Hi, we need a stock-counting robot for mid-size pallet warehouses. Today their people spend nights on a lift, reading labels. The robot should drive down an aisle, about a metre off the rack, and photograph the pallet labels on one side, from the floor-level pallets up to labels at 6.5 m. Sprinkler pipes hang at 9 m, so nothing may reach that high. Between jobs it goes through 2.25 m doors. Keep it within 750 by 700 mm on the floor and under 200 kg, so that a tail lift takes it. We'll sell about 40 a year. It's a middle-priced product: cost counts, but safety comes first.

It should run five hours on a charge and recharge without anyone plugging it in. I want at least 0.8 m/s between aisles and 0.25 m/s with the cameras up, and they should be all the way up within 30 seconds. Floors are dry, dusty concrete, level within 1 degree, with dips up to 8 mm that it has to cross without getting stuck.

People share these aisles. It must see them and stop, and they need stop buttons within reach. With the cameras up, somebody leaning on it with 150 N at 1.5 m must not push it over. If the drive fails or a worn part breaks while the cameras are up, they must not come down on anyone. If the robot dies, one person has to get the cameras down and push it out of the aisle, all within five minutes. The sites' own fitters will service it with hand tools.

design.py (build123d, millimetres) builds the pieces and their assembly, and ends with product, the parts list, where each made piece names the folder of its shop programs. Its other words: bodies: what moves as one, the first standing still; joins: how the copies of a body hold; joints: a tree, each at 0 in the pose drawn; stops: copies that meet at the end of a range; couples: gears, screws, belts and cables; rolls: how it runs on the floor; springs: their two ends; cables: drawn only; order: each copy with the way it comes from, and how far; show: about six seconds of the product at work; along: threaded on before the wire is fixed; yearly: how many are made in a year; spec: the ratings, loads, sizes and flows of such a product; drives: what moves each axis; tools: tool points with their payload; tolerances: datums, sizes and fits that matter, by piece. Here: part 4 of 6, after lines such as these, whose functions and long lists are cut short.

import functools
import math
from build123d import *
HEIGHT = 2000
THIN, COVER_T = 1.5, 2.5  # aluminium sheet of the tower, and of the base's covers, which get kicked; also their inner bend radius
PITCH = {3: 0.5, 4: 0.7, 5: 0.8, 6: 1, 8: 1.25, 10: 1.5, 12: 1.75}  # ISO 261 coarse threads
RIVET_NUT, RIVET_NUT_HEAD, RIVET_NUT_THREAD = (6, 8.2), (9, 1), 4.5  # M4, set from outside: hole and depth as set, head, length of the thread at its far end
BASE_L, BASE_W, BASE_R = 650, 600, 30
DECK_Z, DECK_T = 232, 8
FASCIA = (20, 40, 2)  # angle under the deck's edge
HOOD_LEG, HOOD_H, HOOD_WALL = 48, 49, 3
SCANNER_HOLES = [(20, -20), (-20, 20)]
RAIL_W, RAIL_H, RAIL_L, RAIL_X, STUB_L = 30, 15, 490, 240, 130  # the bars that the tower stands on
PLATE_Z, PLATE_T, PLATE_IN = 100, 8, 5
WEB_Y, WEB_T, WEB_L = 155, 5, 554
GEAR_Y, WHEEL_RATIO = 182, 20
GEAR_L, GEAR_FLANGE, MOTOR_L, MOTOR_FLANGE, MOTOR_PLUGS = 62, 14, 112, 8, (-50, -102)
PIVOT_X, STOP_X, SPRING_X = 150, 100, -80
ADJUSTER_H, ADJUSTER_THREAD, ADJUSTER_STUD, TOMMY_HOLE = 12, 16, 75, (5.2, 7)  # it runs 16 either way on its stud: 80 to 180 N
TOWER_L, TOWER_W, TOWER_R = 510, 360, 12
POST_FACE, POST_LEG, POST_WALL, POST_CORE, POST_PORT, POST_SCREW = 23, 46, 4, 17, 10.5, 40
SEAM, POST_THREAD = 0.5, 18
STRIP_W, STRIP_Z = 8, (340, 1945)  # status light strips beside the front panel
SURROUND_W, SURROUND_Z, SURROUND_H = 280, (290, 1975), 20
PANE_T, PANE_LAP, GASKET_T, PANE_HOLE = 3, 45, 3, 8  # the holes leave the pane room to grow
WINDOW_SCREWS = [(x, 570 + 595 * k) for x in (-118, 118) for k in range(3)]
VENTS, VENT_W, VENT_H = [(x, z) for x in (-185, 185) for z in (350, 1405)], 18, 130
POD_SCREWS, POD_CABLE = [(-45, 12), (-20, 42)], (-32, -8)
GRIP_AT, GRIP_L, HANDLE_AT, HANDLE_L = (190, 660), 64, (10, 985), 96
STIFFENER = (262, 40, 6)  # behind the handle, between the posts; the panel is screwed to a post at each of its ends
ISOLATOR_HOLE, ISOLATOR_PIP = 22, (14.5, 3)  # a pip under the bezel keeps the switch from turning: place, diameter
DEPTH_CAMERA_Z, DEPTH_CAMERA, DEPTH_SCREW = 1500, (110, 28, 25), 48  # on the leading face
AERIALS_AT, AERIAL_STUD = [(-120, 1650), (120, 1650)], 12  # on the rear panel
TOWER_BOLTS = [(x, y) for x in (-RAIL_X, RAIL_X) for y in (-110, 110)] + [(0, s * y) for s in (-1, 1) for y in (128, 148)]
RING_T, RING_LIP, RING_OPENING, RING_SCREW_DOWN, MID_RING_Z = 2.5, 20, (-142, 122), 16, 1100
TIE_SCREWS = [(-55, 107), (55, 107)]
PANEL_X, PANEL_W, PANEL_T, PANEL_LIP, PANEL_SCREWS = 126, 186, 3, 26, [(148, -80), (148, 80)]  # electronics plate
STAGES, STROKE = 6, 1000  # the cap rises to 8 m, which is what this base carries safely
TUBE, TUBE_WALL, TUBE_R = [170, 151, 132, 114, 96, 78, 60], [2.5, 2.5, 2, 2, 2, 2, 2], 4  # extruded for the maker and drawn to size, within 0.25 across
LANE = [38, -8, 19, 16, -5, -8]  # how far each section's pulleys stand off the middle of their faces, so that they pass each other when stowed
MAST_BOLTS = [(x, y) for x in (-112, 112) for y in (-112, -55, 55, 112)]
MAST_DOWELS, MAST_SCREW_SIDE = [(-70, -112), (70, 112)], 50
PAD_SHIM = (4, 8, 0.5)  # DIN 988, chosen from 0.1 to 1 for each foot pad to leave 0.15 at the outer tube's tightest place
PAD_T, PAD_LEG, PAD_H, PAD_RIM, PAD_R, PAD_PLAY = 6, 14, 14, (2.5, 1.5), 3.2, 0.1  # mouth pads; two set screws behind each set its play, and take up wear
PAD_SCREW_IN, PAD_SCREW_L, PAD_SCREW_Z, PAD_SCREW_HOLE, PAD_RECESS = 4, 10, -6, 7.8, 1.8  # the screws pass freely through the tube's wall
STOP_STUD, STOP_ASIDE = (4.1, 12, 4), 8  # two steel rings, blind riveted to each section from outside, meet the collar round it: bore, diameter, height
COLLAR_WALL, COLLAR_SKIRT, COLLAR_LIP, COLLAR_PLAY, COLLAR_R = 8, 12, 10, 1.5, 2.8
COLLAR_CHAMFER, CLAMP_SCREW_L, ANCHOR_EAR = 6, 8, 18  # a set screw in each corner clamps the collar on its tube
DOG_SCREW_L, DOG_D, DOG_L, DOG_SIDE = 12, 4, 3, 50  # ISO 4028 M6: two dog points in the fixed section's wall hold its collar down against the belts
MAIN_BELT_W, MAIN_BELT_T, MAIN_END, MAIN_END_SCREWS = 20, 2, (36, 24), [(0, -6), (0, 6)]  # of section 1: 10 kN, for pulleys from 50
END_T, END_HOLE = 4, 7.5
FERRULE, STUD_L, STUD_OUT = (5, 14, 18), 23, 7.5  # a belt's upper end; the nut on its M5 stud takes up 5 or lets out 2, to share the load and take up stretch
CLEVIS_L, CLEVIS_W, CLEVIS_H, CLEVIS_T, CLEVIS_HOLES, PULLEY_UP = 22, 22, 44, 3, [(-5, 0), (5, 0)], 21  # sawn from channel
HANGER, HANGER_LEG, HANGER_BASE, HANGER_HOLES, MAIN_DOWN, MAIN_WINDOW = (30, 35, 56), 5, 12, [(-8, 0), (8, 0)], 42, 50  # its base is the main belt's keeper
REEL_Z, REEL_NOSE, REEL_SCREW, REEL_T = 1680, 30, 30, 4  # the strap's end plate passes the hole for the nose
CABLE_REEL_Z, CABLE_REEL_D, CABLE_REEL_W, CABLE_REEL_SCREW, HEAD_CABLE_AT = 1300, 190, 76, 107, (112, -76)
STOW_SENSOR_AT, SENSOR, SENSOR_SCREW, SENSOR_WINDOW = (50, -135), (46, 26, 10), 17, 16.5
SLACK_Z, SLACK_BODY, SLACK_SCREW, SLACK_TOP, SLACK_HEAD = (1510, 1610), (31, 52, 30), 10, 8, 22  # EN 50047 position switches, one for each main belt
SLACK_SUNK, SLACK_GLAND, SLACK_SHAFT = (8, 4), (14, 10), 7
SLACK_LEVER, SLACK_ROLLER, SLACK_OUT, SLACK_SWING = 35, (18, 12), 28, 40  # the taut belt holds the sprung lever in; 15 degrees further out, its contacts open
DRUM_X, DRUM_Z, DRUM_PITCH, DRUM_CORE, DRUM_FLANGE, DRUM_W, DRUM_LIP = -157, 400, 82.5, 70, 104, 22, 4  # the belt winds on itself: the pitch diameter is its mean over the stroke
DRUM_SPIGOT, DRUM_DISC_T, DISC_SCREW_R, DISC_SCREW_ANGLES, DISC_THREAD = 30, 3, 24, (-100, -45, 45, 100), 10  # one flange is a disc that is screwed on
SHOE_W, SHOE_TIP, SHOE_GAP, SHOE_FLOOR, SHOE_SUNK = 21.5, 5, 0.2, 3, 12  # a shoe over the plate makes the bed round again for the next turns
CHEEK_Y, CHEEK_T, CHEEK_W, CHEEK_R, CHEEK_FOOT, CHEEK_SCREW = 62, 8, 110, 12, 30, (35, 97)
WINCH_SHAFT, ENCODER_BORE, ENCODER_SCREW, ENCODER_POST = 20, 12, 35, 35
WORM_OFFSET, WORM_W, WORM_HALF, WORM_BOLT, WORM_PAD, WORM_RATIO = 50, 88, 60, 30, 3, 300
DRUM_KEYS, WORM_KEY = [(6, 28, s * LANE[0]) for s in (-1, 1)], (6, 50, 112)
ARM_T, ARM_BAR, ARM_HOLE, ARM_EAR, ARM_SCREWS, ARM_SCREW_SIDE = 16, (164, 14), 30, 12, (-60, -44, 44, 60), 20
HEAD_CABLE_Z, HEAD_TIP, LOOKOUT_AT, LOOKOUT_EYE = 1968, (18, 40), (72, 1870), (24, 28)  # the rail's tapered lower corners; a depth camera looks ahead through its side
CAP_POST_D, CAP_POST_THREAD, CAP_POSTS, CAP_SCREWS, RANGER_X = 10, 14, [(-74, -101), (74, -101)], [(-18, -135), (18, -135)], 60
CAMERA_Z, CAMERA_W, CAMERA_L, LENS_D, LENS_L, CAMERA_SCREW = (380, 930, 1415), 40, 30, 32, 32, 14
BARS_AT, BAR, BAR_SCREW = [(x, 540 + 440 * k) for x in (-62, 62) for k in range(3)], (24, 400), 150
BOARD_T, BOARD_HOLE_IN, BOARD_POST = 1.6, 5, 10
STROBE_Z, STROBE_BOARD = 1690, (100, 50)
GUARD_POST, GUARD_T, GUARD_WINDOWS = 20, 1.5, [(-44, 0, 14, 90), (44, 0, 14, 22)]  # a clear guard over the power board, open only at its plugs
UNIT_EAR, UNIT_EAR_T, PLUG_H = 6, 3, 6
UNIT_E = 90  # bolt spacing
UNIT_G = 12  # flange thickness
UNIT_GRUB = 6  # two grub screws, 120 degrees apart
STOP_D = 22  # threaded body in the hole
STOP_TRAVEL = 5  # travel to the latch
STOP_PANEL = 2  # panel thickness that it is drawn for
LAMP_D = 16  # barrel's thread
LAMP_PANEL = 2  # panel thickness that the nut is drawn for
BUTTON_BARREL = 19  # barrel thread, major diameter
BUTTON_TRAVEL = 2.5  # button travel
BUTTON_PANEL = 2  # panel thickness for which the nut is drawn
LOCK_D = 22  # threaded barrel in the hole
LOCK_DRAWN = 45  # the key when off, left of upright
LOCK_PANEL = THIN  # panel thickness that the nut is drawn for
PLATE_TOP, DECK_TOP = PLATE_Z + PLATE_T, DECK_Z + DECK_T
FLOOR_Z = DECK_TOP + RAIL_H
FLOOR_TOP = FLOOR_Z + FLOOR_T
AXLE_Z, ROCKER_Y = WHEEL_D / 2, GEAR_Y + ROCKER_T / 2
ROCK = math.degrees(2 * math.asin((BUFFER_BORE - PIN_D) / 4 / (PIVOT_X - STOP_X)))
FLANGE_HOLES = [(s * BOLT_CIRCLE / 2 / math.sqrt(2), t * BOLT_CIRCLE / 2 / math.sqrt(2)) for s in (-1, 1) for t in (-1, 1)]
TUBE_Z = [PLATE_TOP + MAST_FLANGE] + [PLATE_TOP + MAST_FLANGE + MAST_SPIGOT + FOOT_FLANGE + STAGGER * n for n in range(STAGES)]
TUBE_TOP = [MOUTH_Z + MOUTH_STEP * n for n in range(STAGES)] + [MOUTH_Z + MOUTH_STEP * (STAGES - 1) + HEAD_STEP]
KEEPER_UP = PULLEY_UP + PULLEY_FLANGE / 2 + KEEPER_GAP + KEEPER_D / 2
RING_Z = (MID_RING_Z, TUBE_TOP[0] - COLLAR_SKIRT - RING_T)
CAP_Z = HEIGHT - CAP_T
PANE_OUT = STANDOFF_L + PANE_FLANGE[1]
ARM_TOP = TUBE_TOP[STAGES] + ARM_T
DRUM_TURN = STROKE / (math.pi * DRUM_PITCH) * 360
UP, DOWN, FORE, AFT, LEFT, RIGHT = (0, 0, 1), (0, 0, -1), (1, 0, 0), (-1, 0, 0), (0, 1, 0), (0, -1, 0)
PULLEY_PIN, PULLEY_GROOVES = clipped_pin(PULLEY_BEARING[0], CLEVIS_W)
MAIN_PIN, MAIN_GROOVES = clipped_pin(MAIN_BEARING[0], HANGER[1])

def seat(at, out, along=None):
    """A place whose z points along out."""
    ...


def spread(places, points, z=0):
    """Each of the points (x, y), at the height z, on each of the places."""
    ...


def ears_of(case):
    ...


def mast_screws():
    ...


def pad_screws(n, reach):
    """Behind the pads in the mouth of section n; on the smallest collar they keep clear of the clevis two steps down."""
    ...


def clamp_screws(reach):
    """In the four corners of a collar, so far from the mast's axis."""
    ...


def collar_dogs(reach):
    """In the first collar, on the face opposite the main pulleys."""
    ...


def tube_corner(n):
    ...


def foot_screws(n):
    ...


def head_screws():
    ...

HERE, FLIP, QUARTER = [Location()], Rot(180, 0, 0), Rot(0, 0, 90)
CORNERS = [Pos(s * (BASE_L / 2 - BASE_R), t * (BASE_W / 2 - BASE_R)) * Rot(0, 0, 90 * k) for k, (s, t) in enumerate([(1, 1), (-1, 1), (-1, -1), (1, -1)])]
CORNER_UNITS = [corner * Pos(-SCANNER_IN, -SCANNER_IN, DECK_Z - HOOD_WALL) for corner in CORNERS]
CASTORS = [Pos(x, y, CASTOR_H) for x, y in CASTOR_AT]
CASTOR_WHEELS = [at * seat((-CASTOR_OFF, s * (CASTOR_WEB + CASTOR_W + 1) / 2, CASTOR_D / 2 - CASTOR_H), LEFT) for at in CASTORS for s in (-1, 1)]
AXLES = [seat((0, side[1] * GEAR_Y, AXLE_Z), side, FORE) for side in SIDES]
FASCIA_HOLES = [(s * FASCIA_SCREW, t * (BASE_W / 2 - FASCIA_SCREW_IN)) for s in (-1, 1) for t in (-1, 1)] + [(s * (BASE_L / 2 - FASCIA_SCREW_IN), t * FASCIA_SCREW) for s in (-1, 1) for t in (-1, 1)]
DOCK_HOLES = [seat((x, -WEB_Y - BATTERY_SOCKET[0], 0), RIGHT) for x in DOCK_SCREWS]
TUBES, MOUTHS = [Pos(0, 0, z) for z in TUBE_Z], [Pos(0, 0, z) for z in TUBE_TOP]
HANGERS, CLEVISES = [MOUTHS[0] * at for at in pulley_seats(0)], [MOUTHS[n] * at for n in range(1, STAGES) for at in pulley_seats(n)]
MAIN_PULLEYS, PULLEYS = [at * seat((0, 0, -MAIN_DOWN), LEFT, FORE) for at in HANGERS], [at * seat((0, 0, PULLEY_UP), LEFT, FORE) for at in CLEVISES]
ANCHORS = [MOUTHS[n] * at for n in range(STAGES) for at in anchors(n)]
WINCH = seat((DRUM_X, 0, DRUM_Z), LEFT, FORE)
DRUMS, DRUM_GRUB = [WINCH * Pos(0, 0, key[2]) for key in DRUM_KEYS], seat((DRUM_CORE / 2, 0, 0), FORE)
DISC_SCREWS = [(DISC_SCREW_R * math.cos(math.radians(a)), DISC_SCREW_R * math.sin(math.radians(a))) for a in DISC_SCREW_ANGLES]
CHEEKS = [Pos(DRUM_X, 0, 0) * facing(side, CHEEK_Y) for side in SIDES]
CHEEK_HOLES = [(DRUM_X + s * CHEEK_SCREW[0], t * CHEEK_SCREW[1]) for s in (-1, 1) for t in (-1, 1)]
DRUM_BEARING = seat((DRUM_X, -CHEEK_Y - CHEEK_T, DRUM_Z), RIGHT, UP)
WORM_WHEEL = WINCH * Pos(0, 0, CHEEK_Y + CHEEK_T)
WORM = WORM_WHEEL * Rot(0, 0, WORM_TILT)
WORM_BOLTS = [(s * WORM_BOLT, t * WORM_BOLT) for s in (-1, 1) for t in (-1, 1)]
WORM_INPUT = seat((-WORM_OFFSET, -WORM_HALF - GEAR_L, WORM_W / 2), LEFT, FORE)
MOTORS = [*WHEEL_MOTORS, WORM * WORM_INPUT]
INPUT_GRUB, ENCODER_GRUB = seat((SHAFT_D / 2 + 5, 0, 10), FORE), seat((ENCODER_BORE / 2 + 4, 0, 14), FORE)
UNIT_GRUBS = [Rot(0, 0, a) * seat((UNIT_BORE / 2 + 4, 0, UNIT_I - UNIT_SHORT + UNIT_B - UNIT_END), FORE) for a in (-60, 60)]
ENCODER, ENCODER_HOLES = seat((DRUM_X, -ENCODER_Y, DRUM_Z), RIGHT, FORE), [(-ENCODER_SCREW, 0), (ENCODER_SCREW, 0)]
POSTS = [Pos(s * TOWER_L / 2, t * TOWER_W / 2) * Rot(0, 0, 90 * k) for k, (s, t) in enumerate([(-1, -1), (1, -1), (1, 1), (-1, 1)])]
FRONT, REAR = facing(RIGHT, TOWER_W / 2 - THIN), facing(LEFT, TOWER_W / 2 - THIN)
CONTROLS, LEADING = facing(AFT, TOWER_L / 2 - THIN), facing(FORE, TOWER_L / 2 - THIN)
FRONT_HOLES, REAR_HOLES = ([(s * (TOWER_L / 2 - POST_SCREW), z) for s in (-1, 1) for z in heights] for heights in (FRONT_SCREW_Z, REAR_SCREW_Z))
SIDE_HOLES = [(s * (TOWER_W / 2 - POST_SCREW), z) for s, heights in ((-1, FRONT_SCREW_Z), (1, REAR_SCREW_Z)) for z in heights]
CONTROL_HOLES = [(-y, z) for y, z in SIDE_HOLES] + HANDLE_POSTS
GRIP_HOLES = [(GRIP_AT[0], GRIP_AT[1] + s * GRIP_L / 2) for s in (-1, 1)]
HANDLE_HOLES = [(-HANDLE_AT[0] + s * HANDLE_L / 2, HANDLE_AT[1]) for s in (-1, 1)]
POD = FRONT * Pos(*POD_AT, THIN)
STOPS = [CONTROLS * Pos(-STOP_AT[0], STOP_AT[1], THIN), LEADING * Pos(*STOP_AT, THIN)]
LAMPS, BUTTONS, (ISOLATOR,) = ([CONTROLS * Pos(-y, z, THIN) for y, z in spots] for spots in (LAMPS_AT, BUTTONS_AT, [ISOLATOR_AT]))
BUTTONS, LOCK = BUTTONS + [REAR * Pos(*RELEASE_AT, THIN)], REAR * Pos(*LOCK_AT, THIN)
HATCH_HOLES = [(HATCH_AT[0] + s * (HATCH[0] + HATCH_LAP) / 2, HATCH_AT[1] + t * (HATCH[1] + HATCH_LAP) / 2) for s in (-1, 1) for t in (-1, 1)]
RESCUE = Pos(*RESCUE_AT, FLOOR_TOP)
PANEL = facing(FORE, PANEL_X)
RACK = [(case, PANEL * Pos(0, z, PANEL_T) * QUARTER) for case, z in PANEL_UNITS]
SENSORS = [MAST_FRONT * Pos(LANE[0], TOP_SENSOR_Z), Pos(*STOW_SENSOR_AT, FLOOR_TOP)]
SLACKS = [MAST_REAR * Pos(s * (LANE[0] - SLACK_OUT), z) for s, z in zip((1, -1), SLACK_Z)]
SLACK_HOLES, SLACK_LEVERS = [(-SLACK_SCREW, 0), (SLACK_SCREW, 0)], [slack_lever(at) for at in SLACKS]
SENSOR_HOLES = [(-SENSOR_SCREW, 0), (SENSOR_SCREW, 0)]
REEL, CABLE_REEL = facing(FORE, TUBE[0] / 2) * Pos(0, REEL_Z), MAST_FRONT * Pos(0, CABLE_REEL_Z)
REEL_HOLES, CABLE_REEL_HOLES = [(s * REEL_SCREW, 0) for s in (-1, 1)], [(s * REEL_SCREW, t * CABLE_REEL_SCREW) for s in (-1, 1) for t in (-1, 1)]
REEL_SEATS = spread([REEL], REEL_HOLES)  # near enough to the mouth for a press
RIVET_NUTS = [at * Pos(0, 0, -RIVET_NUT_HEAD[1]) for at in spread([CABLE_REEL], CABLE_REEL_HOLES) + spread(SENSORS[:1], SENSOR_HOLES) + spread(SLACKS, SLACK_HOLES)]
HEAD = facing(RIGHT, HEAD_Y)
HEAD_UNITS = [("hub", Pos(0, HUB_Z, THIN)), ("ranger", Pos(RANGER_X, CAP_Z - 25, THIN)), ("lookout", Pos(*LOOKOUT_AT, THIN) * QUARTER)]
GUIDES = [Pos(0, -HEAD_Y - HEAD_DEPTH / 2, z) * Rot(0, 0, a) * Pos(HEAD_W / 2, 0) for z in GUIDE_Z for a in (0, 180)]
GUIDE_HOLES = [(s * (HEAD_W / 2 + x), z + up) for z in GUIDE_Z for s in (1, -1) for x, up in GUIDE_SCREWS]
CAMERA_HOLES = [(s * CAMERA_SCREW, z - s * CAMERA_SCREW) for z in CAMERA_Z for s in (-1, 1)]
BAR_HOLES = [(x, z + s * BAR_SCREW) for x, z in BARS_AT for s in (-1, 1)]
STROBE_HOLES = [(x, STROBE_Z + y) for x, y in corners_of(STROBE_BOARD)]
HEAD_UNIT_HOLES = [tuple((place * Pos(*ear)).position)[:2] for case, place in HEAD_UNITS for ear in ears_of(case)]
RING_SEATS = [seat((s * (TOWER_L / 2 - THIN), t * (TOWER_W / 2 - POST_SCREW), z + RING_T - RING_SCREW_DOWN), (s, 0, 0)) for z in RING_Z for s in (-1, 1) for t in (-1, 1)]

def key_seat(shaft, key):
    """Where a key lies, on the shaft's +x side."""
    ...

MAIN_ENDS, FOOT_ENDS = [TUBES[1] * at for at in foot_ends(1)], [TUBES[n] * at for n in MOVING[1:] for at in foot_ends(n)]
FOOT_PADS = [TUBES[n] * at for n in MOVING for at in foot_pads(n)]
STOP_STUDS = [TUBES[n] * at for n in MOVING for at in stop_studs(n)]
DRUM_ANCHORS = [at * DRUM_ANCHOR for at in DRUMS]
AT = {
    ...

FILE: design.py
    "End fascia": [Pos(s * BASE_L / 2, 0, DECK_Z) * Rot(0, 0, 90 * s) for s in (-1, 1)],
    "Fascia screw": [at * FLIP for at in spread(HERE, FASCIA_HOLES, DECK_Z - FASCIA[2])],
    "Scanner hood": CORNERS[1::2],
    "Light hood": CORNERS[::2],
    "Scanner": CORNER_UNITS[1::2],
    "Corner light": CORNER_UNITS[::2],
    "Scanner screw": spread(CORNER_UNITS, SCANNER_HOLES, HOOD_WALL + DECK_T),
    # Tower
    "Tower rail": [Pos(s * RAIL_X, 0, DECK_TOP) for s in (-1, 1)],
    "Stub rail": [Rot(0, 0, a) * Pos(0, (RAIL_L - STUB_L) / 2, DECK_TOP) for a in (0, 180)],
    "Floor frame": [Pos(0, 0, FLOOR_Z)],
    "Tower bolt": spread(HERE, TOWER_BOLTS, FLOOR_TOP),
    "Front post": POSTS[:2],
    "Leading rear post": POSTS[2:3],
    "Trailing rear post": POSTS[3:],
    "Post screw": [at * Pos(POST_PORT, POST_PORT, FLOOR_Z) * FLIP for at in POSTS],
    "Ring frame": [Pos(0, 0, RING_Z[0])],
    "Inner lid": [Pos(0, 0, RING_Z[1])],
    "Ring nut": [at * Pos(0, 0, -POST_WALL - RING_T) * FLIP for at in RING_SEATS],
    "Ring screw": RING_SEATS,
    "Tie nut": [at * FLIP for at in spread(HERE, TIE_SCREWS, RING_Z[1])],
    "Tie screw": spread(HERE, TIE_SCREWS, TUBE_TOP[0] + COLLAR_LIP),
    "Electronics plate": [PANEL],
    "Plate nut": [at * FLIP for at in spread(HERE, PANEL_SCREWS, MID_RING_Z - PANEL_T)],
    "Plate screw": spread(HERE, PANEL_SCREWS, FLOOR_TOP + PANEL_T) + spread(HERE, PANEL_SCREWS, MID_RING_Z + RING_T),
    "Inertial sensor": [RACK[0][1]],
    "Safety controller": [RACK[1][1]],
    "Navigation computer": [RACK[2][1]],
    "Image computer": [RACK[3][1]],
    "Ethernet switch": [RACK[4][1]],
    "Wireless router": [RACK[5][1]],
    "Rack nut": [at * Pos(x, y, -PANEL_T) * FLIP for case, at in RACK for x, y in ears_of(case)],
    "Rack screw": [at * Pos(x, y, UNIT_EAR_T) for case, at in RACK for x, y in ears_of(case)],
    "Rescue pack": [RESCUE],
    "Rescue screw": spread([RESCUE], ears_of("rescue"), UNIT_EAR_T),
    "Front panel": [FRONT],
    "Rear panel": [REAR],
    "Hatch": [REAR * Pos(0, 0, THIN)],
    "Hatch nut": [at * FLIP for at in spread([REAR], HATCH_HOLES)],
    "Hatch screw": spread([REAR], HATCH_HOLES, 2 * THIN),
    "Control panel": [CONTROLS],
    "Leading panel": [LEADING],
    "Panel screw": [wall * Pos(x, z, THIN) for wall, points in ((FRONT, FRONT_HOLES), (REAR, REAR_HOLES), (CONTROLS, CONTROL_HOLES), (LEADING, SIDE_HOLES)) for x, z in points],
    "Light strip": spread([FRONT], [(s * (TOWER_L / 2 - POST_FACE - SEAM - STRIP_W / 2), sum(STRIP_Z) / 2) for s in (-1, 1)]),
    "Window standoff": spread([FRONT], WINDOW_SCREWS),
    "Pane": [FRONT * Pos(0, 0, PANE_OUT)],
    "Pane gasket": [FRONT * Pos(0, 0, PANE_OUT + PANE_T)],
    "Pane washer": spread([FRONT], WINDOW_SCREWS, PANE_OUT),
    "Surround": [FRONT * Pos(0, 0, SURROUND_H)],
    "Window screw": spread([FRONT], WINDOW_SCREWS, SURROUND_H + THIN),
    "Head guide": GUIDES,
    "Guide insert": spread([FRONT], GUIDE_HOLES),
    "Guide screw": spread([FRONT], GUIDE_HOLES, THIN),
    "Vent filter": spread([FRONT], VENTS),
    "Reader pod": [POD],
    "Reader": [POD],
    "Cable gland": [POD * Pos(*POD_CABLE, -THIN) * FLIP],
    "Gland nut": [POD * Pos(*POD_CABLE)],
    "Pod insert": [at * FLIP for at in spread([POD], POD_SCREWS)],
    "Grip": [FRONT * Pos(*GRIP_AT, THIN) * QUARTER],
    "Handle": [CONTROLS * Pos(-HANDLE_AT[0], HANDLE_AT[1], THIN)],
    "Inside screw": [at * FLIP for at in spread([POD], POD_SCREWS, -THIN) + spread([FRONT], GRIP_HOLES)],
    "Handle stiffener": [CONTROLS * Pos(0, HANDLE_AT[1])],
    "Handle screw": [at * FLIP for at in spread([CONTROLS], HANDLE_HOLES, -STIFFENER[2])],
    "Stop body": STOPS,
    "Stop head": STOPS,
    "Stop nut": [at * Pos(0, 0, STOP_PANEL - THIN) for at in STOPS],
    "Stop contacts": STOPS,
    "Lamp bezel": LAMPS,
    "Lamp lens": LAMPS,
    "Lamp nut": [at * Pos(0, 0, LAMP_PANEL - THIN) for at in LAMPS],
    "Button body": BUTTONS,
    "Button face": BUTTONS,
    "Button nut": [at * Pos(0, 0, BUTTON_PANEL - THIN) for at in BUTTONS],
    "Lock head": [LOCK],
    "Lock nut": [LOCK],
    "Lock key": [LOCK * Rot(0, 0, LOCK_DRAWN)],
    "Lock contacts": [LOCK],
    "Isolator": [ISOLATOR],
    "Isolator knob": [ISOLATOR],
    "Isolator bezel": [ISOLATOR],
    "Depth camera": [LEADING * Pos(0, DEPTH_CAMERA_Z)],
    "Depth screw": spread([LEADING], [(s * DEPTH_SCREW, DEPTH_CAMERA_Z) for s in (-1, 1)], THIN),
    "Aerial": spread([REAR], AERIALS_AT, THIN),
    "Aerial nut": [at * FLIP for at in spread([REAR], AERIALS_AT)],
    # Winch
    "Winch cheek": CHEEKS,
    "Cheek screw": [at * FLIP for at in spread(HERE, CHEEK_HOLES, DECK_Z)],
    "Drum bearing housing": [DRUM_BEARING],
    "Drum bearing outer": [DRUM_BEARING],
    "Drum bearing inner": [DRUM_BEARING],
    "Bearing grub": [DRUM_BEARING * at for at in UNIT_GRUBS],
    "Drum bearing washer": spread([DRUM_BEARING], [(-UNIT_E / 2, 0), (UNIT_E / 2, 0)], UNIT_G),
    "Drum bearing bolt": spread([DRUM_BEARING], [(-UNIT_E / 2, 0), (UNIT_E / 2, 0)], UNIT_G + 2),
    "Drum": DRUMS,
    "Drum disc": [at * Pos(0, 0, DRUM_W / 2) for at in DRUMS],
    "Disc screw": spread(DRUMS, DISC_SCREWS, DRUM_W / 2 + DRUM_DISC_T),
    "Drum belt end": DRUM_ANCHORS,
    "Drum shoe": DRUMS,
    "Shoe screw": [at * Pos(0, 0, END_T + SHOE_FLOOR) for at in DRUM_ANCHORS],
    "Drum grub": [at * key_seat(WINCH_SHAFT, (*DRUM_KEYS[0][:2], 0)) * Pos(0, 0, DRUM_KEYS[0][0] + 10) for at in DRUMS],
    "Drum shaft": [WINCH],
    "Drum key": [WINCH * key_seat(WINCH_SHAFT, key) for key in DRUM_KEYS],
    "Worm key": [WINCH * key_seat(WINCH_SHAFT, WORM_KEY)],
    "Worm case": [WORM],
    "Worm": MOTORS[2:],
    "Worm wheel": [WORM_WHEEL],
    "Worm screw": [at * FLIP for at in spread([WORM], WORM_BOLTS, -CHEEK_T)],
    "Winch motor": MOTORS[2:],
    "Winch rotor": MOTORS[2:],
    "Encoder": [ENCODER],
    "Encoder hub": [ENCODER],
    "Encoder grub": [ENCODER * ENCODER_GRUB],
    "Encoder post": spread([ENCODER], ENCODER_HOLES, -ENCODER_POST),
    "Encoder screw": spread([ENCODER], ENCODER_HOLES, 2),
    # Mast
    "Mast foot": [Pos(0, 0, PLATE_TOP)],
    "Mast dowel": spread(HERE, MAST_DOWELS, PLATE_Z),
    "Mast bolt": spread(HERE, MAST_BOLTS, TUBE_Z[0]),
    "Mast screw": [TUBES[0] * at for at in mast_screws()],
    "Tube 0": [TUBES[0]],
    "Tube 1": [TUBES[1]],
    "Tube 2": [TUBES[2]],
    "Tube 3": [TUBES[3]],
    "Tube 4": [TUBES[4]],
    "Tube 5": [TUBES[5]],
    "Tube 6": [TUBES[6]],
    "Foot 1": [TUBES[1]],
    "Foot 2": [TUBES[2]],
    "Foot 3": [TUBES[3]],
    "Foot 4": [TUBES[4]],
    "Foot 5": [TUBES[5]],
    "Foot 6": [TUBES[6]],
    "Collar 0": [MOUTHS[0]],
    "Collar 1": [MOUTHS[1]],
    "Collar 2": [MOUTHS[2]],
    "Collar 3": [MOUTHS[3]],
    "Collar 4": [MOUTHS[4]],
    "Collar 5": [MOUTHS[5]],
    "Foot pad": [at * Pos(0, 0, PAD_SHIM[2]) for at in FOOT_PADS],
    "Pad shim": FOOT_PADS,
    "Mouth pad": [MOUTHS[n] * Rot(0, 0, 90 * k) * Pos(*[TUBE[n + 1] / 2 + PAD_PLAY] * 2) for n in range(STAGES) for k in range(4)],
    "Collar screw": [MOUTHS[n] * at for n in range(STAGES) for at in pad_screws(n, TUBE[n + 1] / 2 + PAD_PLAY + PAD_T + PAD_SCREW_L)],
    "Clamp screw": [MOUTHS[n] * at for n in range(STAGES) for at in clamp_screws(tube_corner(n) + CLAMP_SCREW_L)],
    "Dog screw": [MOUTHS[0] * at for at in collar_dogs(TUBE[0] / 2 + DOG_SCREW_L - DOG_L)],
    "Stop stud": STOP_STUDS,
    "First stop rivet": [at * Pos(0, 0, STOP_STUD[2]) for at in STOP_STUDS[:2]],
    "Stop rivet": [at * Pos(0, 0, STOP_STUD[2]) for at in STOP_STUDS[2:]],
    "Main belt end": MAIN_ENDS,
    "Belt end": FOOT_ENDS,
    "Belt screw": spread(MAIN_ENDS, MAIN_END_SCREWS, END_T) + spread(FOOT_ENDS, [(0, 0)], END_T),
    "Belt stud": ANCHORS,
    "Belt nut": [at * FLIP for at in ANCHORS],
    "Pulley clevis": CLEVISES,
    "Clevis screw": spread(CLEVISES, CLEVIS_HOLES, CLEVIS_T),
    "Pulley": PULLEYS,
    "Pulley bearing": PULLEYS,
    "Pulley pin": PULLEYS,
    "Pulley clip": [at * Rot(0, 0, 180) * Rot(0, a, 0) * Pos(0, 0, PULLEY_GROOVES[1][1]) for at in PULLEYS for a in (0, 180)],
    "Belt keeper": [at * seat((0, 0, KEEPER_UP), LEFT if LANE[k // 2 + 1] > 0 else RIGHT) * Pos(0, 0, -CLEVIS_W / 2) for k, at in enumerate(CLEVISES)],
    "Main hanger": HANGERS,
    "Hanger screw": spread(HANGERS, HANGER_HOLES, COLLAR_SKIRT + COLLAR_LIP),
    "Main pulley": MAIN_PULLEYS,
    "Main bearing": MAIN_PULLEYS,
    "Main pin": MAIN_PULLEYS,
    "Main clip": [at * Rot(0, a, 0) * Pos(0, 0, MAIN_GROOVES[1][1]) for at in MAIN_PULLEYS for a in (0, 180)],
    "Arrest reel": [REEL],
    "Cable reel": [CABLE_REEL],
    "Reel nut": [at * Pos(0, 0, -TUBE_WALL[0]) * FLIP for at in REEL_SEATS],
    "Reel screw": [at * Pos(0, 0, REEL_T) for at in REEL_SEATS],
    "Limit sensor": SENSORS,

    "Rivet nut": RIVET_NUTS,
    "Cable reel screw": spread([CABLE_REEL], CABLE_REEL_HOLES, REEL_T),
    "Top sensor screw": spread(SENSORS[:1], SENSOR_HOLES, SENSOR[2]),
    "Sensor screw": spread(SENSORS[1:], SENSOR_HOLES, SENSOR[2]),
    "Slack switch": SLACKS,
    "Slack lever": SLACK_LEVERS,
    "Slack screw": spread(SLACKS, SLACK_HOLES, SLACK_BODY[2] - SLACK_SUNK[1]),
    # Head
    "Head arm": [Pos(0, 0, TUBE_TOP[STAGES])],
    "Arm screw": [MOUTHS[STAGES] * at for at in head_screws()],
    "Head gland": [Pos(*HEAD_CABLE_AT, ARM_TOP)],
    "Head rail": [HEAD],
    "Rail bush": [HEAD * Pos(0, HEAD_CABLE_Z) * FLIP],
    "Rail screw": spread([HEAD], [(x, ARM_TOP - ARM_T / 2) for x in ARM_SCREWS], THIN),
    "Camera": spread([HEAD], [(0, z) for z in CAMERA_Z], THIN),
    "Light bar": spread([HEAD], BARS_AT, THIN),
    "Strobe post": spread([HEAD], STROBE_HOLES, THIN),
    "Strobe board": [HEAD * Pos(0, STROBE_Z, THIN + BOARD_POST)],
    "Head hub": [HEAD * HEAD_UNITS[0][1]],
    "Range sensor": [HEAD * HEAD_UNITS[1][1]],
    "Lookout camera": [HEAD * HEAD_UNITS[2][1]],
    "Back screw": [at * FLIP for at in spread([HEAD], CAMERA_HOLES + STROBE_HOLES)],
    "Head nut": [at * FLIP for at in spread([HEAD], BAR_HOLES + HEAD_UNIT_HOLES)],
    "Head screw": spread([HEAD], BAR_HOLES, THIN + BOARD_T) + spread([HEAD], HEAD_UNIT_HOLES, THIN + UNIT_EAR_T),
    "Strobe screw": spread([HEAD], STROBE_HOLES, THIN + BOARD_POST + BOARD_T),
    "Cap nut": [at * FLIP for at in spread(HERE, CAP_SCREWS, CAP_Z - THIN)],
    "Cap post": spread(HERE, CAP_POSTS, ARM_TOP),
    "Cap": [Pos(0, 0, CAP_Z)],
    "Cap screw": spread(HERE, CAP_SCREWS, HEIGHT),
    "Cap post screw": [at * FLIP for at in spread(HERE, CAP_POSTS, TUBE_TOP[STAGES])],
    "Roof screw": spread(HERE, CAP_POSTS, HEIGHT),
}


# What each piece is
AL_SHEET, AL_BAR, AL_PROFILE, STEEL = "aluminium 5052-H32", "aluminium 6061-T6", "aluminium 6063-T6", "mild steel S235"
PALE, PALE_PLASTIC, DARK, ORANGE, ANODISED = "#c6cac2 paint", "#c6cac2 plastic", "#2a2c2b paint", "#e8641e paint", "anodised aluminium"
MOTOR = "brushless servo motor 24 V 200 W, 3000 rpm, 0.64 N m, with 0.5 N m spring brake, Hall sensors and 1024-line safety encoder"
WINCH_MOTOR = "brushless servo motor 24 V 200 W, 3000 rpm, 0.64 N m, with 1.3 N m spring brake, Hall sensors, 1024-line encoder and hexagon on the shaft's rear end"
GEARBOX = "planetary gearbox 20:1, 60 mm flange, 30 N m"
REDUCER = "planetary and worm reducer 300:1 (5:1 and 60:1), self-locking single-start worm with 3 degrees of lead, size 50, 90 N m"
ABSOLUTE = "multi-turn absolute safety encoder 58 mm, 24 V 1 W, blind hollow shaft 12"
SWITCH = "battery isolator switch 32 V 100 A, with an auxiliary contact"
CASTOR = "heavy-duty twin-wheel swivel castor for guided vehicles, top plate 76 x 76, two wheels 50 x 17 polyurethane, trail 15, 150 kg"
UNIT = "two-bolt flanged ball bearing UCFL204, with two M6 grub screws"
STOP = "emergency stop button 22 mm, 40 mm head, twist release, 3 NC"
LAMP = "pilot lamp for a 16 mm hole, red LED, 24 V 0.5 W, with two leads"
SOCKET = "blind-mate battery socket, two poles of 75 A that float 1 mm, and two data contacts"
WASHER = "wide washer ISO 7093 6.4 x 18 x 1.6"
BUTTON = "panel push button 19 mm, momentary, flush, 5 A"
KEY_SWITCH = "key selector switch 22 mm for thin panels, two maintained positions, 1 NO + 1 NC, 24 V 3 A"
SLACK_SWITCH = "position switch EN 50047 with a sprung roller lever, 2 contacts, 24 V 3 A"
RIVET = "steel blind rivet 4 x 10, dome, zinc steel, grip 4.5 to 6.5"


def made(folder, material, finish, **more):
    return {"folder": folder, "material": material, "finish": finish, **more}


def bought(name, material, finish, grams, **more):
    return {"bought": name, "material": material, "finish": finish, "grams": grams, **more}


def thread(d, start, end, male=False, pitch=None):
    return {"male": male, "d": d, "pitch": pitch or PITCH[d], "from": list(start), "to": list(end)}


def grub_thread(d, place, length):
    return thread(d, place.position, (place * Pos(0, 0, -length)).position)


def tapped(points, d, start, end):
    return [thread(d, (x, y, start), (x, y, end)) for x, y in points]


PIECES = {
    # Chassis
    "Chassis plate": made("chassis_plate", STEEL, DARK),
    "Chassis web": made("chassis_web", STEEL, DARK, threads=[thread(10, (s * SPRING_X, DECK_Z, ROCKER_Y - WEB_Y), (s * SPRING_X, DECK_Z - WEB_T, ROCKER_Y - WEB_Y)) for s in (-1, 1)]),
    "Rocker lug": made("rocker_lug", STEEL, DARK),
    "Ballast": made("ballast", STEEL, DARK),
    "Ballast bolt": {"bought": "ISO4762 M8x50"},
    "Ballast washer": {"bought": "ISO7089 M8"},
    "Castor block": made("castor_block", AL_BAR, "aluminium"),
    "Castor plate": bought(CASTOR, "zinc steel", "zinc steel", 280),
    "Castor fork": bought(CASTOR, "zinc steel", "zinc steel", 250),
    "Castor wheel": bought(CASTOR, "rubber", "dark grey", 60),
    "Castor screw": {"bought": "ISO7380 M8x30"},
    "Battery tray": made("battery_tray", STEEL, DARK),
    "Tray screw": {"bought": "ISO7380 M6x10"},
    "Battery": bought("LiFePO4 battery 25.6 V 60 Ah with protection board (BMS), thermistor, CAN gauge and handle", "steel", "black paint", 13500),
    "Battery socket": bought(SOCKET, "PA6", "grey plastic", 60, threads=[thread(4, at.position, (at * Pos(0, 0, -10)).position) for at in DOCK_HOLES]),
    "Socket contact": bought(SOCKET, "brass", "brass", 9),
    "Socket screw": {"bought": "ISO4762 M4x12"},
    "Battery screw": {"bought": "ISO7380 M5x8"},
    "Front wall": made("front_wall", AL_SHEET, DARK),
    "Charger block": made("charger_block", "acetal (POM)", "black plastic"),
    "Charger washer": bought(WASHER, "steel", "zinc steel", 2.8),
    "Charger screw": {"bought": "ISO4762 M6x45"},
    "Charging contact": made("charging_contact", "copper", "nickel"),
    "Contact sleeve": made("contact_sleeve", "brass C360", "brass"),
    "Ring terminal": bought("bare ring terminal 2.5 mm2, M4", "copper", "tin", 1.2),
    "Contact washer": bought("spring lock washer M4, DIN 127 B, 4.1 x 7.6 x 0.9", "spring steel", "zinc steel", 0.2),
    "Contact screw": {"bought": "ISO4762 M4x35"},
    "Lead bush": bought("push-in nylon cable bush for a 14 hole, 8 long", "PA6", "black plastic", 0.6),
    # Wheel drives, right and left
    "Rocker": made("rocker", AL_BAR, "aluminium"),
    "Rocker bush": bought("flanged plain bush 12 x 14 x 12, flange 20, plastic", "filled pa6 with solid lubricant", "dark grey plastic", 0.94),
    "Rocker pin": made("rocker_pin", "steel C45", "zinc steel"),
    "Rocker clip": bought("shaft circlip DIN 471 12 x 1, groove 11.5 x 1.1", "spring steel", "blackened steel", 0.5, flexible=True),
    "Stop sleeve": made("stop_sleeve", "rubber NBR", "black rubber"),
    "Spring seat": made("spring_seat", "acetal (POM)", "black plastic"),
    "Seat washer": bought(WASHER, "steel", "zinc steel", 2.8),
    "Seat screw": {"bought": "ISO4762 M6x45"},
    "Rocker spring": made("rocker_spring", "spring steel", "blackened steel"),
    "Spring adjuster": made("spring_adjuster", "free-cutting steel 11SMnPb30", "zinc steel", threads=[thread(10, (0, 0, ADJUSTER_H), (0, 0, ADJUSTER_H - ADJUSTER_THREAD))]),
    "Adjuster stud": {"bought": "ROD M10x75"},
    "Adjuster nut": {"bought": "ISO4035 M10"},
    "Gearbox": bought(GEARBOX, "aluminium", "aluminium", 650, threads=tapped(FLANGE_HOLES, 5, 0, GEAR_FLANGE) + tapped(FLANGE_HOLES, 5, GEAR_L, GEAR_L - GEAR_FLANGE)),
    "Gearbox input": bought(GEARBOX, "steel", "bright steel", 70, threads=[grub_thread(4, INPUT_GRUB, 5)]),
    "Gearbox output": bought(GEARBOX, "steel", "bright steel", 360),
    "Gearbox key": bought(GEARBOX, "steel C45", "bright steel", 3.7),
    "Motor": bought(MOTOR, "aluminium", "black paint", 1050),
    "Motor rotor": bought(MOTOR, "steel", "bright steel", 400),
    "Input grub": {"bought": "ISO4026 M4x5"},
    "Motor screw": {"bought": "ISO4762 M5x20"},
    "Bearing housing": made("bearing_housing", AL_BAR, "aluminium"),
    "Housing screw": {"bought": "ISO4762 M5x50"},
    "Wheel bearing inner": {"bought": "BEARING 6004"},
    "Wheel bearing outer": {"bought": "BEARING 6004"},
    "Axle": made("axle", "steel C45", "blackened steel"),
    "Axle spacer": made("axle_spacer", "free-cutting steel 11SMnPb30", "blackened steel"),
    "Wheel key": bought("parallel key DIN6885 A 6 x 6 x 14, steel C45", "steel C45", "bright steel", 3.6),
    "Wheel": made("wheel", AL_BAR, "aluminium"),
    "Tyre": bought("tyre 150 x 45 for a 130 rim, polyurethane 92 Shore A, stretched on and bonded", "rubber", "black rubber", 240),
    "Axle washer": bought("hardened washer DIN 6340 13 x 35 x 5", "steel C45", "blackened steel", 32),
    "Axle nut": {"bought": "ISO7040 M12"},
    # Electrics in the base
    "Motor drive": bought("brushless servo drive 24 V 12 A, 30 A peak, with CANopen, STO, safely limited speed, brake output and brake release input", "aluminium", "grey paint", 350),
    "Converter": bought("DC-DC converter 24 V to 19 V 150 W", "aluminium", "grey paint", 380),
    "Contactor": bought("two-pole DC contactor 24 V 80 A with mirror contact", "PA6", "black plastic", 260),
    "Charge diode": bought("ideal-diode module 32 V 40 A", "aluminium", "black paint", 150),
    "Main fuse": bought("two-way fuse holder with MIDI fuses 32 V, 50 A and 25 A", "PA6", "black plastic", 110),
    "Terminal block": bought("two-pole distribution block 100 A, with a 15 A blade fuse in one of its ways", "PA6", "grey plastic", 120),
    "Unit screw": {"bought": "ISO4762 M4x8"},
    "Board post": bought("hexagon standoff M3 x 10, male-female, brass", "brass", "nickel", 2, threads=[thread(3, (0, 0, 0), (0, 0, -6), True), thread(3, (0, 0, BOARD_POST), (0, 0, 2))]),
    "Power board": made("power_board", "FR4", "green"),
    "Guard post": bought("hexagon standoff M3 x 20, male-female, brass", "brass", "nickel", 4.2, threads=[thread(3, (0, 0, 0), (0, 0, -6), True), thread(3, (0, 0, GUARD_POST), (0, 0, GUARD_POST - 8))]),
    "Board guard": made("board_guard", "PC", "clear"),
    "Board screw": {"bought": "ISO7380 M3x6"},
    # Covers of the base
    "Shroud": made("shroud", AL_SHEET, DARK),
    "Side cover": made("side_cover", AL_SHEET, PALE),
    "End cover": made("end_cover", AL_SHEET, PALE),
    "Side skirt": made("side_skirt", "rubber EPDM", "black rubber"),
    "End skirt": made("end_skirt", "rubber EPDM", "black rubber"),
    "Cover screw": {"bought": "ISO7380 M5x8"},
    "Corner cap": made("corner_cap", "ASA", PALE_PLASTIC),
    "Corner screw": {"bought": "ISO7380 M5x12"},
    "Deck": made("deck", AL_BAR, PALE),
    "Deck nut": {"bought": "CLINCH M6"},
    "Deck screw": {"bought": "ISO10642 M6x20"},
    "Side fascia": made("side_fascia", AL_PROFILE, DARK),
    "End fascia": made("end_fascia", AL_PROFILE, DARK),
    "Fascia screw": {"bought": "ISO7380 M4x8"},
    "Scanner hood": made("corner_hood", "PETG", "black plastic"),
    "Light hood": made("corner_hood", "PETG", "#e4e4de plastic"),
    "Scanner": bought("safety laser scanner, 270 degrees, 24 V 4 W, with Ethernet data", "aluminium", "black plastic", 250, threads=tapped(SCANNER_HOLES, 4, 0, -12)),
    "Corner light": bought("LED warning light module 24 V 3 W", "PC", "black plastic", 90, threads=tapped(SCANNER_HOLES, 4, 0, -12)),
    "Scanner screw": {"bought": "ISO10642 M4x20"},
    # Tower
    "Tower rail": made("tower_rail", AL_BAR, DARK),
    "Stub rail": made("stub_rail", AL_BAR, DARK),
    "Floor frame": made("floor_frame", AL_BAR, PALE),
    "Tower bolt": {"bought": "ISO4762 M8x30"},
    "Front post": made("front_post", AL_PROFILE, PALE),
    "Leading rear post": made("leading_rear_post", AL_PROFILE, PALE),
    "Trailing rear post": made("trailing_rear_post", AL_PROFILE, PALE),
    "Post screw": {"bought": "ISO10642 M6x20"},
    "Ring frame": made("ring_frame", AL_SHEET, "aluminium"),
    "Inner lid": made("inner_lid", AL_SHEET, "aluminium"),
    "Ring nut": {"bought": "CLINCH M4"},
    "Ring screw": {"bought": "ISO10642 M4x10"},
    "Tie nut": {"bought": "CLINCH M5"},
    "Tie screw": {"bought": "ISO4762 M5x30"},
    "Electronics plate": made("electronics_plate", AL_SHEET, "aluminium"),
    "Plate nut": {"bought": "CLINCH M5"},
    "Plate screw": {"bought": "ISO7380 M5x8"},
    "Inertial sensor": bought("two-channel safety tilt and inertial sensor 24 V 0.5 W", "aluminium", "orange paint", 30),
    "Safety controller": bought("dual-channel safety controller 24 V 5 W", "PA6", "yellow plastic", 420),
    "Navigation computer": bought("fanless navigation computer 19 V 25 W", "aluminium", "dark grey paint", 1100),
    "Image computer": bought("fanless image computer 19 V 40 W", "aluminium", "black paint", 1200),
    "Ethernet switch": bought("PoE Ethernet switch 24 V 5 W, 90 W out", "aluminium", "blue paint", 300),
    "Wireless router": bought("wireless router, PoE, 4 W", "aluminium", "grey paint", 180),
    "Rack nut": {"bought": "CLINCH M4"},
    "Rack screw": {"bought": "ISO4762 M4x8"},
    "Rescue pack": bought("stand-by battery 24 V 1.5 Ah with charger, protection board, thermistor and two fused brake outputs with an enabling loop", "ABS", "grey plastic", 450),
    "Rescue screw": {"bought": "ISO4762 M4x8"},
    "Front panel": made("front_panel", AL_SHEET, PALE),
    "Rear panel": made("rear_panel", AL_SHEET, PALE),
    "Hatch": made("hatch", AL_SHEET, PALE),
    "Hatch nut": {"bought": "CLINCH M4"},
    "Hatch screw": {"bought": "ISO7380 M4x6"},
    "Control panel": made("control_panel", AL_SHEET, PALE),
    "Leading panel": made("leading_panel", AL_SHEET, PALE),
    "Panel screw": {"bought": "ISO7380 M4x6"},
    "Light strip": bought("self-adhesive LED status strip 24 V 5 W, smoked, 7 x 1604", "silicone", "#4a544a plastic", 30),
    "Window standoff": {"bought": "STANDOFF M4x14"},
    "Pane": made("pane", "PC", "clear"),
    "Pane gasket": made("pane_gasket", "foam", "black rubber"),
    "Pane washer": bought("steel shoulder washer (top-hat spacer) 4.3 x 6 x 5, flange 12 x 1", "steel", "zinc steel", 1.3),
    "Surround": made("surround", AL_SHEET, ORANGE),
    "Window screw": {"bought": "ISO7380 M4x16"},
    "Head guide": made("head_guide", "PETG", "black plastic"),
    "Guide insert": {"bought": "INSERT M4x6"},
    "Guide screw": {"bought": "ISO7380 M4x8"},
    "Vent filter": made("vent_filter", "foam", "black rubber"),
    "Reader pod": made("reader_pod", "PETG", "#e4e4de plastic"),
    "Reader": bought("barcode reader, USB 5 V 2 W", "ABS", "black plastic", 60),
    "Cable gland": {"bought": "GLAND M12"},
    "Gland nut": {"bought": "ISO4035 M12x1.5"},
    "Pod insert": {"bought": "INSERT M4x6"},
    "Grip": made("grip", "stainless steel 304", "stainless steel"),
    "Handle": made("handle", "stainless steel 304", DARK),
    "Inside screw": {"bought": "ISO7380 M4x8"},
    "Handle stiffener": made("handle_stiffener", AL_BAR, "aluminium"),
    "Handle screw": {"bought": "ISO4762 M4x14"},
    "Stop body": bought(STOP, "pa6", "black plastic", 14, threads=[thread(STOP_D, (0, 0, -13), (0, 0, -0.5), True, 1.5)]),
    "Stop head": bought(STOP, "pa6", "#8c1c18 plastic", 14),
    "Stop nut": bought(STOP, "pa6", "grey plastic", 4, threads=[thread(STOP_D, (0, 0, -8), (0, 0, -2), False, 1.5)]),
    "Stop contacts": bought(STOP, "pa6", "grey plastic", 38),
    "Lamp bezel": bought(LAMP, "brass, nickel-plated", "dark grey paint", 22.1, threads=[thread(LAMP_D, (0, 0, 0), (0, 0, -24), True, 1)]),
    "Lamp lens": bought(LAMP, "pc", "#5a1a18 plastic", 0.39),
    "Lamp nut": bought(LAMP, "brass, nickel-plated", "nickel", 2.4, threads=[thread(LAMP_D, (0, 0, -2), (0, 0, -4.5), False, 1)]),
    "Button body": bought(BUTTON, "stainless steel 304", "dark grey paint", 21.6, threads=[thread(BUTTON_BARREL, (0, 0, 0), (0, 0, -16), True, 1)]),
    "Button face": bought(BUTTON, "stainless steel 304", "dark grey paint", 3.6),
    "Button nut": bought(BUTTON, "nickel brass", "nickel", 4.2, threads=[thread(BUTTON_BARREL, (0, 0, -2), (0, 0, -5), False, 1)]),
    "Lock head": bought(KEY_SWITCH, "pa6", "black plastic", 12, threads=[thread(LOCK_D, (0, 0, -LOCK_PANEL), (0, 0, -16), True, 1.5)]),
    "Lock nut": bought(KEY_SWITCH, "pa6", "grey plastic", 2.5, threads=[thread(LOCK_D, (0, 0, -LOCK_PANEL), (0, 0, -LOCK_PANEL - 5), False, 1.5)]),
    "Lock key": bought(KEY_SWITCH, "zinc alloy", "chrome", 24),
    "Lock contacts": bought(KEY_SWITCH, "pa6", "grey plastic", 31),
    "Isolator": bought(SWITCH, "pa6", "black plastic", 140, threads=[thread(ISOLATOR_HOLE, (0, 0, 0), (0, 0, 10), True, 1.5)]),
    "Isolator knob": bought(SWITCH, "pa6", "black plastic", 8),
    "Isolator bezel": bought(SWITCH, "pa6", "black plastic", 7, threads=[thread(ISOLATOR_HOLE, (0, 0, 0), (0, 0, 10), False, 1.5)]),
    "Depth camera": bought("stereo depth camera, USB 5 V 3 W", "aluminium", "black paint", 110, threads=tapped([(-DEPTH_SCREW, 0), (DEPTH_SCREW, 0)], 4, 0, -10)),
    "Depth screw": {"bought": "ISO7380 M4x8"},
    "Aerial": bought("puck aerial 2.4 and 5 GHz, M12 stud", "ABS", "black plastic", 45, threads=[thread(AERIAL_STUD, (0, 0, 0), (0, 0, -14), True)]),
    "Aerial nut": {"bought": "ISO4035 M12"},
    # Winch
    "Winch cheek": made("winch_cheek", STEEL, DARK),
    "Cheek screw": {"bought": "ISO4762 M8x16"},
    "Drum bearing housing": bought(UNIT, "cast iron", "green paint", 300),
    "Drum bearing outer": bought(UNIT, "bearing steel 100Cr6 with rubber seals", "bright steel", 88),
    "Drum bearing inner": bought(UNIT, "bearing steel 100Cr6", "bright steel", 72, threads=[grub_thread(UNIT_GRUB, at, 4) for at in UNIT_GRUBS]),
    "Bearing grub": {"bought": "ISO4026 M6x4"},
    "Drum bearing washer": {"bought": "ISO7089 M10"},
    "Drum bearing bolt": {"bought": "ISO4762 M10x25"},
    "Drum": made("drum", AL_BAR, "aluminium"),
    "Drum disc": made("drum_disc", AL_SHEET, "aluminium"),
    "Disc screw": {"bought": "ISO7380 M4x10"},
    "Drum belt end": bought("swaged drum plate of a 20 x 2 flat steel-cord belt, 10 kN", "steel", "zinc steel", 18),
    "Drum shoe": made("drum_shoe", AL_BAR, "aluminium"),
    "Shoe screw": {"bought": "ISO7380 M6x16"},
    "Drum grub": {"bought": "ISO4026 M6x10"},
    "Drum shaft": made("drum_shaft", "steel C45", "blackened steel"),
    "Drum key": bought("parallel key DIN6885 A 6 x 6 x 28, steel C45", "steel C45", "bright steel", 7.5),
    "Worm key": bought("parallel key DIN6885 A 6 x 6 x 50, steel C45", "steel C45", "bright steel", 13.8),
    "Worm case": bought(REDUCER, "aluminium", "blue paint", 2300, threads=tapped(WORM_BOLTS, 8, 0, 16) + [thread(5, *[(WORM_INPUT * Pos(x, y, z)).position for z in (0, GEAR_FLANGE)]) for x, y in FLANGE_HOLES]),
    "Worm": bought(REDUCER, "steel", "bright steel", 480, threads=[grub_thread(4, INPUT_GRUB, 5)]),
    "Worm wheel": bought(REDUCER, "bronze", "bronze", 1150),
    "Worm screw": {"bought": "ISO4762 M8x20"},
    "Winch motor": bought(WINCH_MOTOR, "aluminium", "black paint", 1050),
    "Winch rotor": bought(WINCH_MOTOR, "steel", "bright steel", 415),
    "Encoder": bought(ABSOLUTE, "aluminium", "aluminium", 250),
    "Encoder hub": bought(ABSOLUTE, "steel", "bright steel", 35, threads=[grub_thread(4, ENCODER_GRUB, 4)]),
    "Encoder grub": {"bought": "ISO4026 M4x4"},
    "Encoder post": bought("hexagon standoff M4 x 35, male-female, brass", "brass", "nickel", 12, threads=[thread(4, (0, 0, 0), (0, 0, -6), True), thread(4, (0, 0, ENCODER_POST), (0, 0, ENCODER_POST - 8))]),
    "Encoder screw": {"bought": "ISO4762 M4x8"},
    # Mast
    "Mast foot": made("mast_foot", AL_BAR, "aluminium"),
    "Mast dowel": {"bought": "ISO2338 8x20"},
    "Mast bolt": {"bought": "ISO4762 M8x30"},
    "Mast screw": {"bought": "ISO7380 M6x16"},
    "Tube 0": made("tube_0", AL_PROFILE, ANODISED),
    "Tube 1": made("tube_1", AL_PROFILE, ANODISED),
    "Tube 2": made("tube_2", AL_PROFILE, ANODISED),
    "Tube 3": made("tube_3", AL_PROFILE, ANODISED),
    "Tube 4": made("tube_4", AL_PROFILE, ANODISED),
    "Tube 5": made("tube_5", AL_PROFILE, ANODISED),
    "Tube 6": made("tube_6", AL_PROFILE, ANODISED),
    "Foot 1": made("foot_1", AL_BAR, "aluminium"),
    "Foot 2": made("foot_2", AL_BAR, "aluminium"),
    "Foot 3": made("foot_3", AL_BAR, "aluminium"),
    "Foot 4": made("foot_4", AL_BAR, "aluminium"),
    "Foot 5": made("foot_5", AL_BAR, "aluminium"),
    "Foot 6": made("foot_6", AL_BAR, "aluminium"),
    "Collar 0": made("collar_0", AL_BAR, "aluminium"),
    "Collar 1": made("collar_1", AL_BAR, "aluminium"),
    "Collar 2": made("collar_2", AL_BAR, "aluminium"),
    "Collar 3": made("collar_3", AL_BAR, "aluminium"),
    "Collar 4": made("collar_4", AL_BAR, "aluminium"),
    "Collar 5": made("collar_5", AL_BAR, "aluminium"),
    "Foot pad": made("foot_pad", "acetal (POM)", "white plastic"),
    "Pad shim": bought("shim ring 4 x 8 x 0.5, steel, DIN 988", "steel", "bright steel", 0.15),
    "Mouth pad": made("mouth_pad", "acetal (POM)", "white plastic"),
    "Collar screw": {"bought": "ISO4026 M6x10 with nylon locking patch"},
    "Clamp screw": {"bought": "ISO4026 M6x8 with nylon locking patch"},
    "Dog screw": bought("dog point set screw ISO 4028 M6 x 12, 45H, with nylon locking patch", "steel", "blackened steel", 1.7, threads=[thread(6, (0, 0, DOG_L - DOG_SCREW_L), (0, 0, 0), True)]),
    "Stop stud": made("stop_stud", "free-cutting steel 11SMnPb30", "zinc steel"),
    "First stop rivet": bought(RIVET, "mild steel", "zinc steel", 1.5, set=True),
    "Stop rivet": bought(RIVET, "mild steel", "zinc steel", 1.5, set=True),
    "Main belt end": bought("swaged end plate of a 20 mm flat belt or strap, 10 kN", "steel", "zinc steel", 24),
    "Belt end": bought("swaged end plate of a 12 x 1.2 flat steel-cord belt, 3.9 kN", "steel", "zinc steel", 12),
    "Belt screw": {"bought": "ISO10642 M5x16"},
    "Belt stud": bought("swaged M5 stud end of a 12 x 1.2 flat steel-cord belt, 3.9 kN", "steel", "zinc steel", 12, threads=[thread(5, (0, 0, -STUD_OUT), (0, 0, STUD_L - STUD_OUT), True)]),
    "Belt nut": {"bought": "ISO7040 M5"},
    "Pulley clevis": made("pulley_clevis", AL_PROFILE, "aluminium"),
    "Clevis screw": {"bought": "ISO7380 M4x12"},
    "Pulley": made("pulley", AL_BAR, "aluminium"),
    "Pulley bearing": bought("sealed drawn cup needle bearing HK1014-2RS, 10 x 14 x 14", "bearing steel 100Cr6", "bright steel", 4.6),
    "Pulley pin": made("pulley_pin", "hardened shaft steel", "bright steel"),
    "Pulley clip": bought("shaft circlip DIN 471 10 x 1, groove 9.6 x 1.1", "spring steel", "blackened steel", 0.43, flexible=True),
    "Belt keeper": {"bought": "ISO2338 3x22"},
    "Main hanger": made("main_hanger", AL_BAR, "aluminium"),
    "Hanger screw": {"bought": "ISO4762 M6x35"},
    "Main pulley": made("main_pulley", AL_BAR, "aluminium"),
    "Main bearing": bought("sealed drawn cup needle bearing HK1620-2RS, 16 x 22 x 20", "bearing steel 100Cr6", "bright steel", 18),
    "Main pin": made("main_pin", "hardened shaft steel", "bright steel"),
    "Main clip": bought("shaft circlip DIN 471 16 x 1, groove 15.2 x 1.1", "spring steel", "blackened steel", 0.76, flexible=True),
    "Arrest reel": bought("centrifugal fall-arrest reel that locks at 0.15 m/s, 20 mm strap, 2 m, 5 kN", "steel", "red paint", 450),
    "Cable reel": bought("spring cable reel, 25 N, with 7 m of 6 mm PoE cable, Ethernet slip ring 48 V 2 A and length encoder", "PA6", "black plastic", 2600),
    "Reel nut": {"bought": "CLINCH M5"},
    "Reel screw": {"bought": "ISO7380 M5x8"},
    "Limit sensor": bought("photoelectric sensor with background suppression, 24 V 0.3 W, 2 to 30 mm", "PBT", "yellow plastic", 25),
    "Rivet nut": bought("blind rivet nut M4, flat head, sheet 0.5-3, steel", "zinc steel", "zinc steel", 1.38, set=True, threads=tapped([(0, 0)], 4, RIVET_NUT_THREAD - RIVET_NUT[1], -RIVET_NUT[1])),
    "Cable reel screw": {"bought": "ISO7380 M4x12"},
    "Top sensor screw": {"bought": "ISO4762 M4x18"},
    "Sensor screw": {"bought": "ISO4762 M4x14"},
    "Slack switch": bought(SLACK_SWITCH, "PA6", "yellow plastic", 65),
    "Slack lever": bought(SLACK_SWITCH, "steel", "zinc steel", 20),
    "Slack screw": {"bought": "ISO4762 M4x35"},
    # Head
    "Head arm": made("head_arm", AL_BAR, "aluminium"),
    "Arm screw": {"bought": "ISO7380 M4x10"},
    "Head gland": {"bought": "GLAND M12"},
    "Head rail": made("head_rail", AL_SHEET, "#5c625e paint"),
    "Rail bush": bought("push-in nylon cable bush for a 12.5 hole, 5 long", "PA6", "black plastic", 0.4),
    "Rail screw": {"bought": "ISO7380 M5x12"},
    "Camera": bought("global-shutter camera 12 MP with C-mount lens, PoE, 4 W, clock sync (PTP) and isolated exposure output", "aluminium", "black paint", 170, threads=tapped([(s * CAMERA_SCREW, -s * CAMERA_SCREW) for s in (-1, 1)], 3, 0, 8)),
    "Light bar": made("light_bar", "FR4", "white"),
    "Strobe post": bought("hexagon standoff M3 x 10, female, brass", "brass", "nickel", 1.6, threads=[thread(3, (0, 0, 0), (0, 0, BOARD_POST))]),
    "Strobe board": made("strobe_board", "FR4", "black"),
    "Head hub": bought("PoE splitter and camera switch, 24 V 60 W out", "aluminium", "black paint", 200),
    "Range sensor": bought("upward laser range sensor 24 V 1 W", "PA6", "black plastic", 30),
    "Lookout camera": bought("time-of-flight depth camera, PoE, 3 W, 70 degrees, 6 m", "aluminium", "black paint", 90),
    "Back screw": {"bought": "ISO7380 M3x6"},
    "Head nut": {"bought": "CLINCH M3"},
    "Head screw": {"bought": "ISO7380 M3x6"},
    "Strobe screw": {"bought": "ISO7380 M3x6"},
    "Cap nut": {"bought": "CLINCH M4"},
    "Cap post": made("cap_post", AL_BAR, "aluminium"),
    "Cap": made("cap", AL_SHEET, PALE),
    "Cap screw": {"bought": "ISO7380 M4x8"},
    "Cap post screw": {"bought": "ISO4762 M5x25"},
    "Roof screw": {"bought": "ISO7380 M5x12"},
}


# Bodies and joints
def copies(*names):
    return [f"{name}-{k + 1}" for name in names for k in range(len(AT[name]))]


def share(k, of, *names):
    """The k-th of so many equal shares of each piece's copies."""
    return [copy for name in names for copy in copies(name)[k * len(AT[name]) // of:(k + 1) * len(AT[name]) // of]]


def place_of(copy):
    name, number = copy.rsplit("-", 1)
    return AT[name][int(number) - 1]


def way(place, local=UP):
    """A direction of a place, in the product."""
    return [round(v, 6) + 0 for v in (place * Pos(*local)).position - place.position]


def hinge(name, on, place, **more):
    return {"name": name, "type": "hinge", "on": on, "moves": name, "at": list(place.position), "axis": way(place), **more}


def section(n):
    return f"section {n}" if n else "base"


def foot_fixings(n):
    """The end plates on the foot of section n, and their screws, which also hold the foot."""
    if n == 1:
        return copies("Main belt end"), copies("Belt screw")[:len(foot_screws(1))]
    return share(n - 2, STAGES - 1, "Belt end"), copies("Belt screw")[len(foot_screws(1)):][2 * n - 4:2 * n - 2]


def on_collar(n, *names):
    """The copies that belong to the pulleys of collar n, from the second collar on."""
    return share(n - 1, STAGES - 1, *names)


def stop_rivets(n):
    return copies("First stop rivet", "Stop rivet")[2 * n - 2:2 * n]


HEAD_PIECES = ("Head arm", "Arm screw", "Head gland", "Lookout camera", "Head rail", "Rail bush", "Rail screw", "Camera", "Light bar", "Strobe post", "Strobe board", "Head hub", "Range sensor", "Back screw", "Head nut", "Head screw", "Strobe screw", "Cap nut", "Cap post", "Cap post screw", "Cap", "Cap screw", "Roof screw")
SIDE_NAMES = ("right", "left")
BODIES, JOINTS, COUPLES, STOPS_MET = {"base": ["Chassis plate-1"]}, [], [], []
for k, side in enumerate(SIDE_NAMES):
    rocker, wheel, rotor = f"{side} rocker", f"{side} wheel", f"{side} rotor"
    BODIES[rocker] = share(k, 2, "Rocker", "Rocker bush", "Stop sleeve", "Spring seat", "Seat washer", "Seat screw", "Gearbox", "Motor", "Bearing housing", "Housing screw", "Wheel bearing outer") + share(k, 3, "Motor screw")
    BODIES[wheel] = share(k, 2, "Wheel", "Tyre", "Axle", "Axle spacer", "Wheel key", "Axle washer", "Axle nut", "Wheel bearing inner", "Gearbox output", "Gearbox key")
    BODIES[rotor] = [f"Motor rotor-{k + 1}", f"Gearbox input-{k + 1}", f"Input grub-{k + 1}"]
    axle = seat(AXLES[k].position, LEFT)
    JOINTS += [hinge(rocker, "base", Pos(PIVOT_X, 0, 0) * axle, range=[-ROCK, ROCK]), hinge(wheel, rocker, axle), hinge(rotor, rocker, axle)]
    COUPLES.append({"follows": rotor, "drive": wheel, "ratio": WHEEL_RATIO, "between": [f"Gearbox input-{k + 1}", f"Gearbox output-{k + 1}"], "unit": True})
    STOPS_MET += [{"joint": rocker, "at": s * ROCK, "between": [f"Stop sleeve-{k + 1}", f"Rocker pin-{2 * k + 2}"]} for s in (-1, 1)]
for k, castor in enumerate(CASTORS, 1):
    BODIES[f"castor {k} swivel"] = [f"Castor fork-{k}"]
    JOINTS.append(hinge(f"castor {k} swivel", "base", castor))
for k, wheel in enumerate(CASTOR_WHEELS):
    BODIES[f"castor wheel {k + 1}"] = [f"Castor wheel-{k + 1}"]
    JOINTS.append(hinge(f"castor wheel {k + 1}", f"castor {k // 2 + 1} swivel", wheel))
for name, copy, travel in [(f"stop {k}", f"Stop head-{k}", STOP_TRAVEL) for k in (1, 2)] + [(f"button {k}", f"Button face-{k}", BUTTON_TRAVEL) for k in range(1, len(BUTTONS) + 1)]:
    BODIES[name] = [copy]
    JOINTS.append({**hinge(name, "base", place_of(copy) * FLIP, range=[0, travel]), "type": "slide"})
BODIES["isolator"] = ["Isolator knob-1"]
JOINTS.append(hinge("isolator", "base", ISOLATOR, range=[0, 90], holds_by=["Isolator-1", "Isolator knob-1"]))
BODIES["rescue key"] = ["Lock key-1"]
JOINTS.append(hinge("rescue key", "base", LOCK, range=[-2 * LOCK_DRAWN, 0], holds_by=["Lock head-1", "Lock key-1"]))
for k, lever in enumerate(SLACK_LEVERS, 1):
    BODIES[f"slack lever {k}"] = [f"Slack lever-{k}"]
    JOINTS.append(hinge(f"slack lever {k}", "base", seat(lever.position, RIGHT), range=[0, SLACK_SWING], holds_by="load"))
BODIES["drum"] = copies("Drum", "Drum disc", "Disc screw", "Drum belt end", "Drum shoe", "Shoe screw", "Drum grub", "Drum shaft", "Drum key", "Worm key", "Worm wheel", "Drum bearing inner", "Bearing grub", "Encoder hub", "Encoder grub")
BODIES["mast rotor"] = ["Winch rotor-1", "Worm-1", "Input grub-3"]
JOINTS += [hinge("drum", "base", WINCH, range=[0, DRUM_TURN]), hinge("mast rotor", "base", MOTORS[2])]
COUPLES.append({"follows": "mast rotor", "drive": "drum", "ratio": WORM_RATIO, "between": ["Worm-1", "Worm wheel-1"], "unit": True})
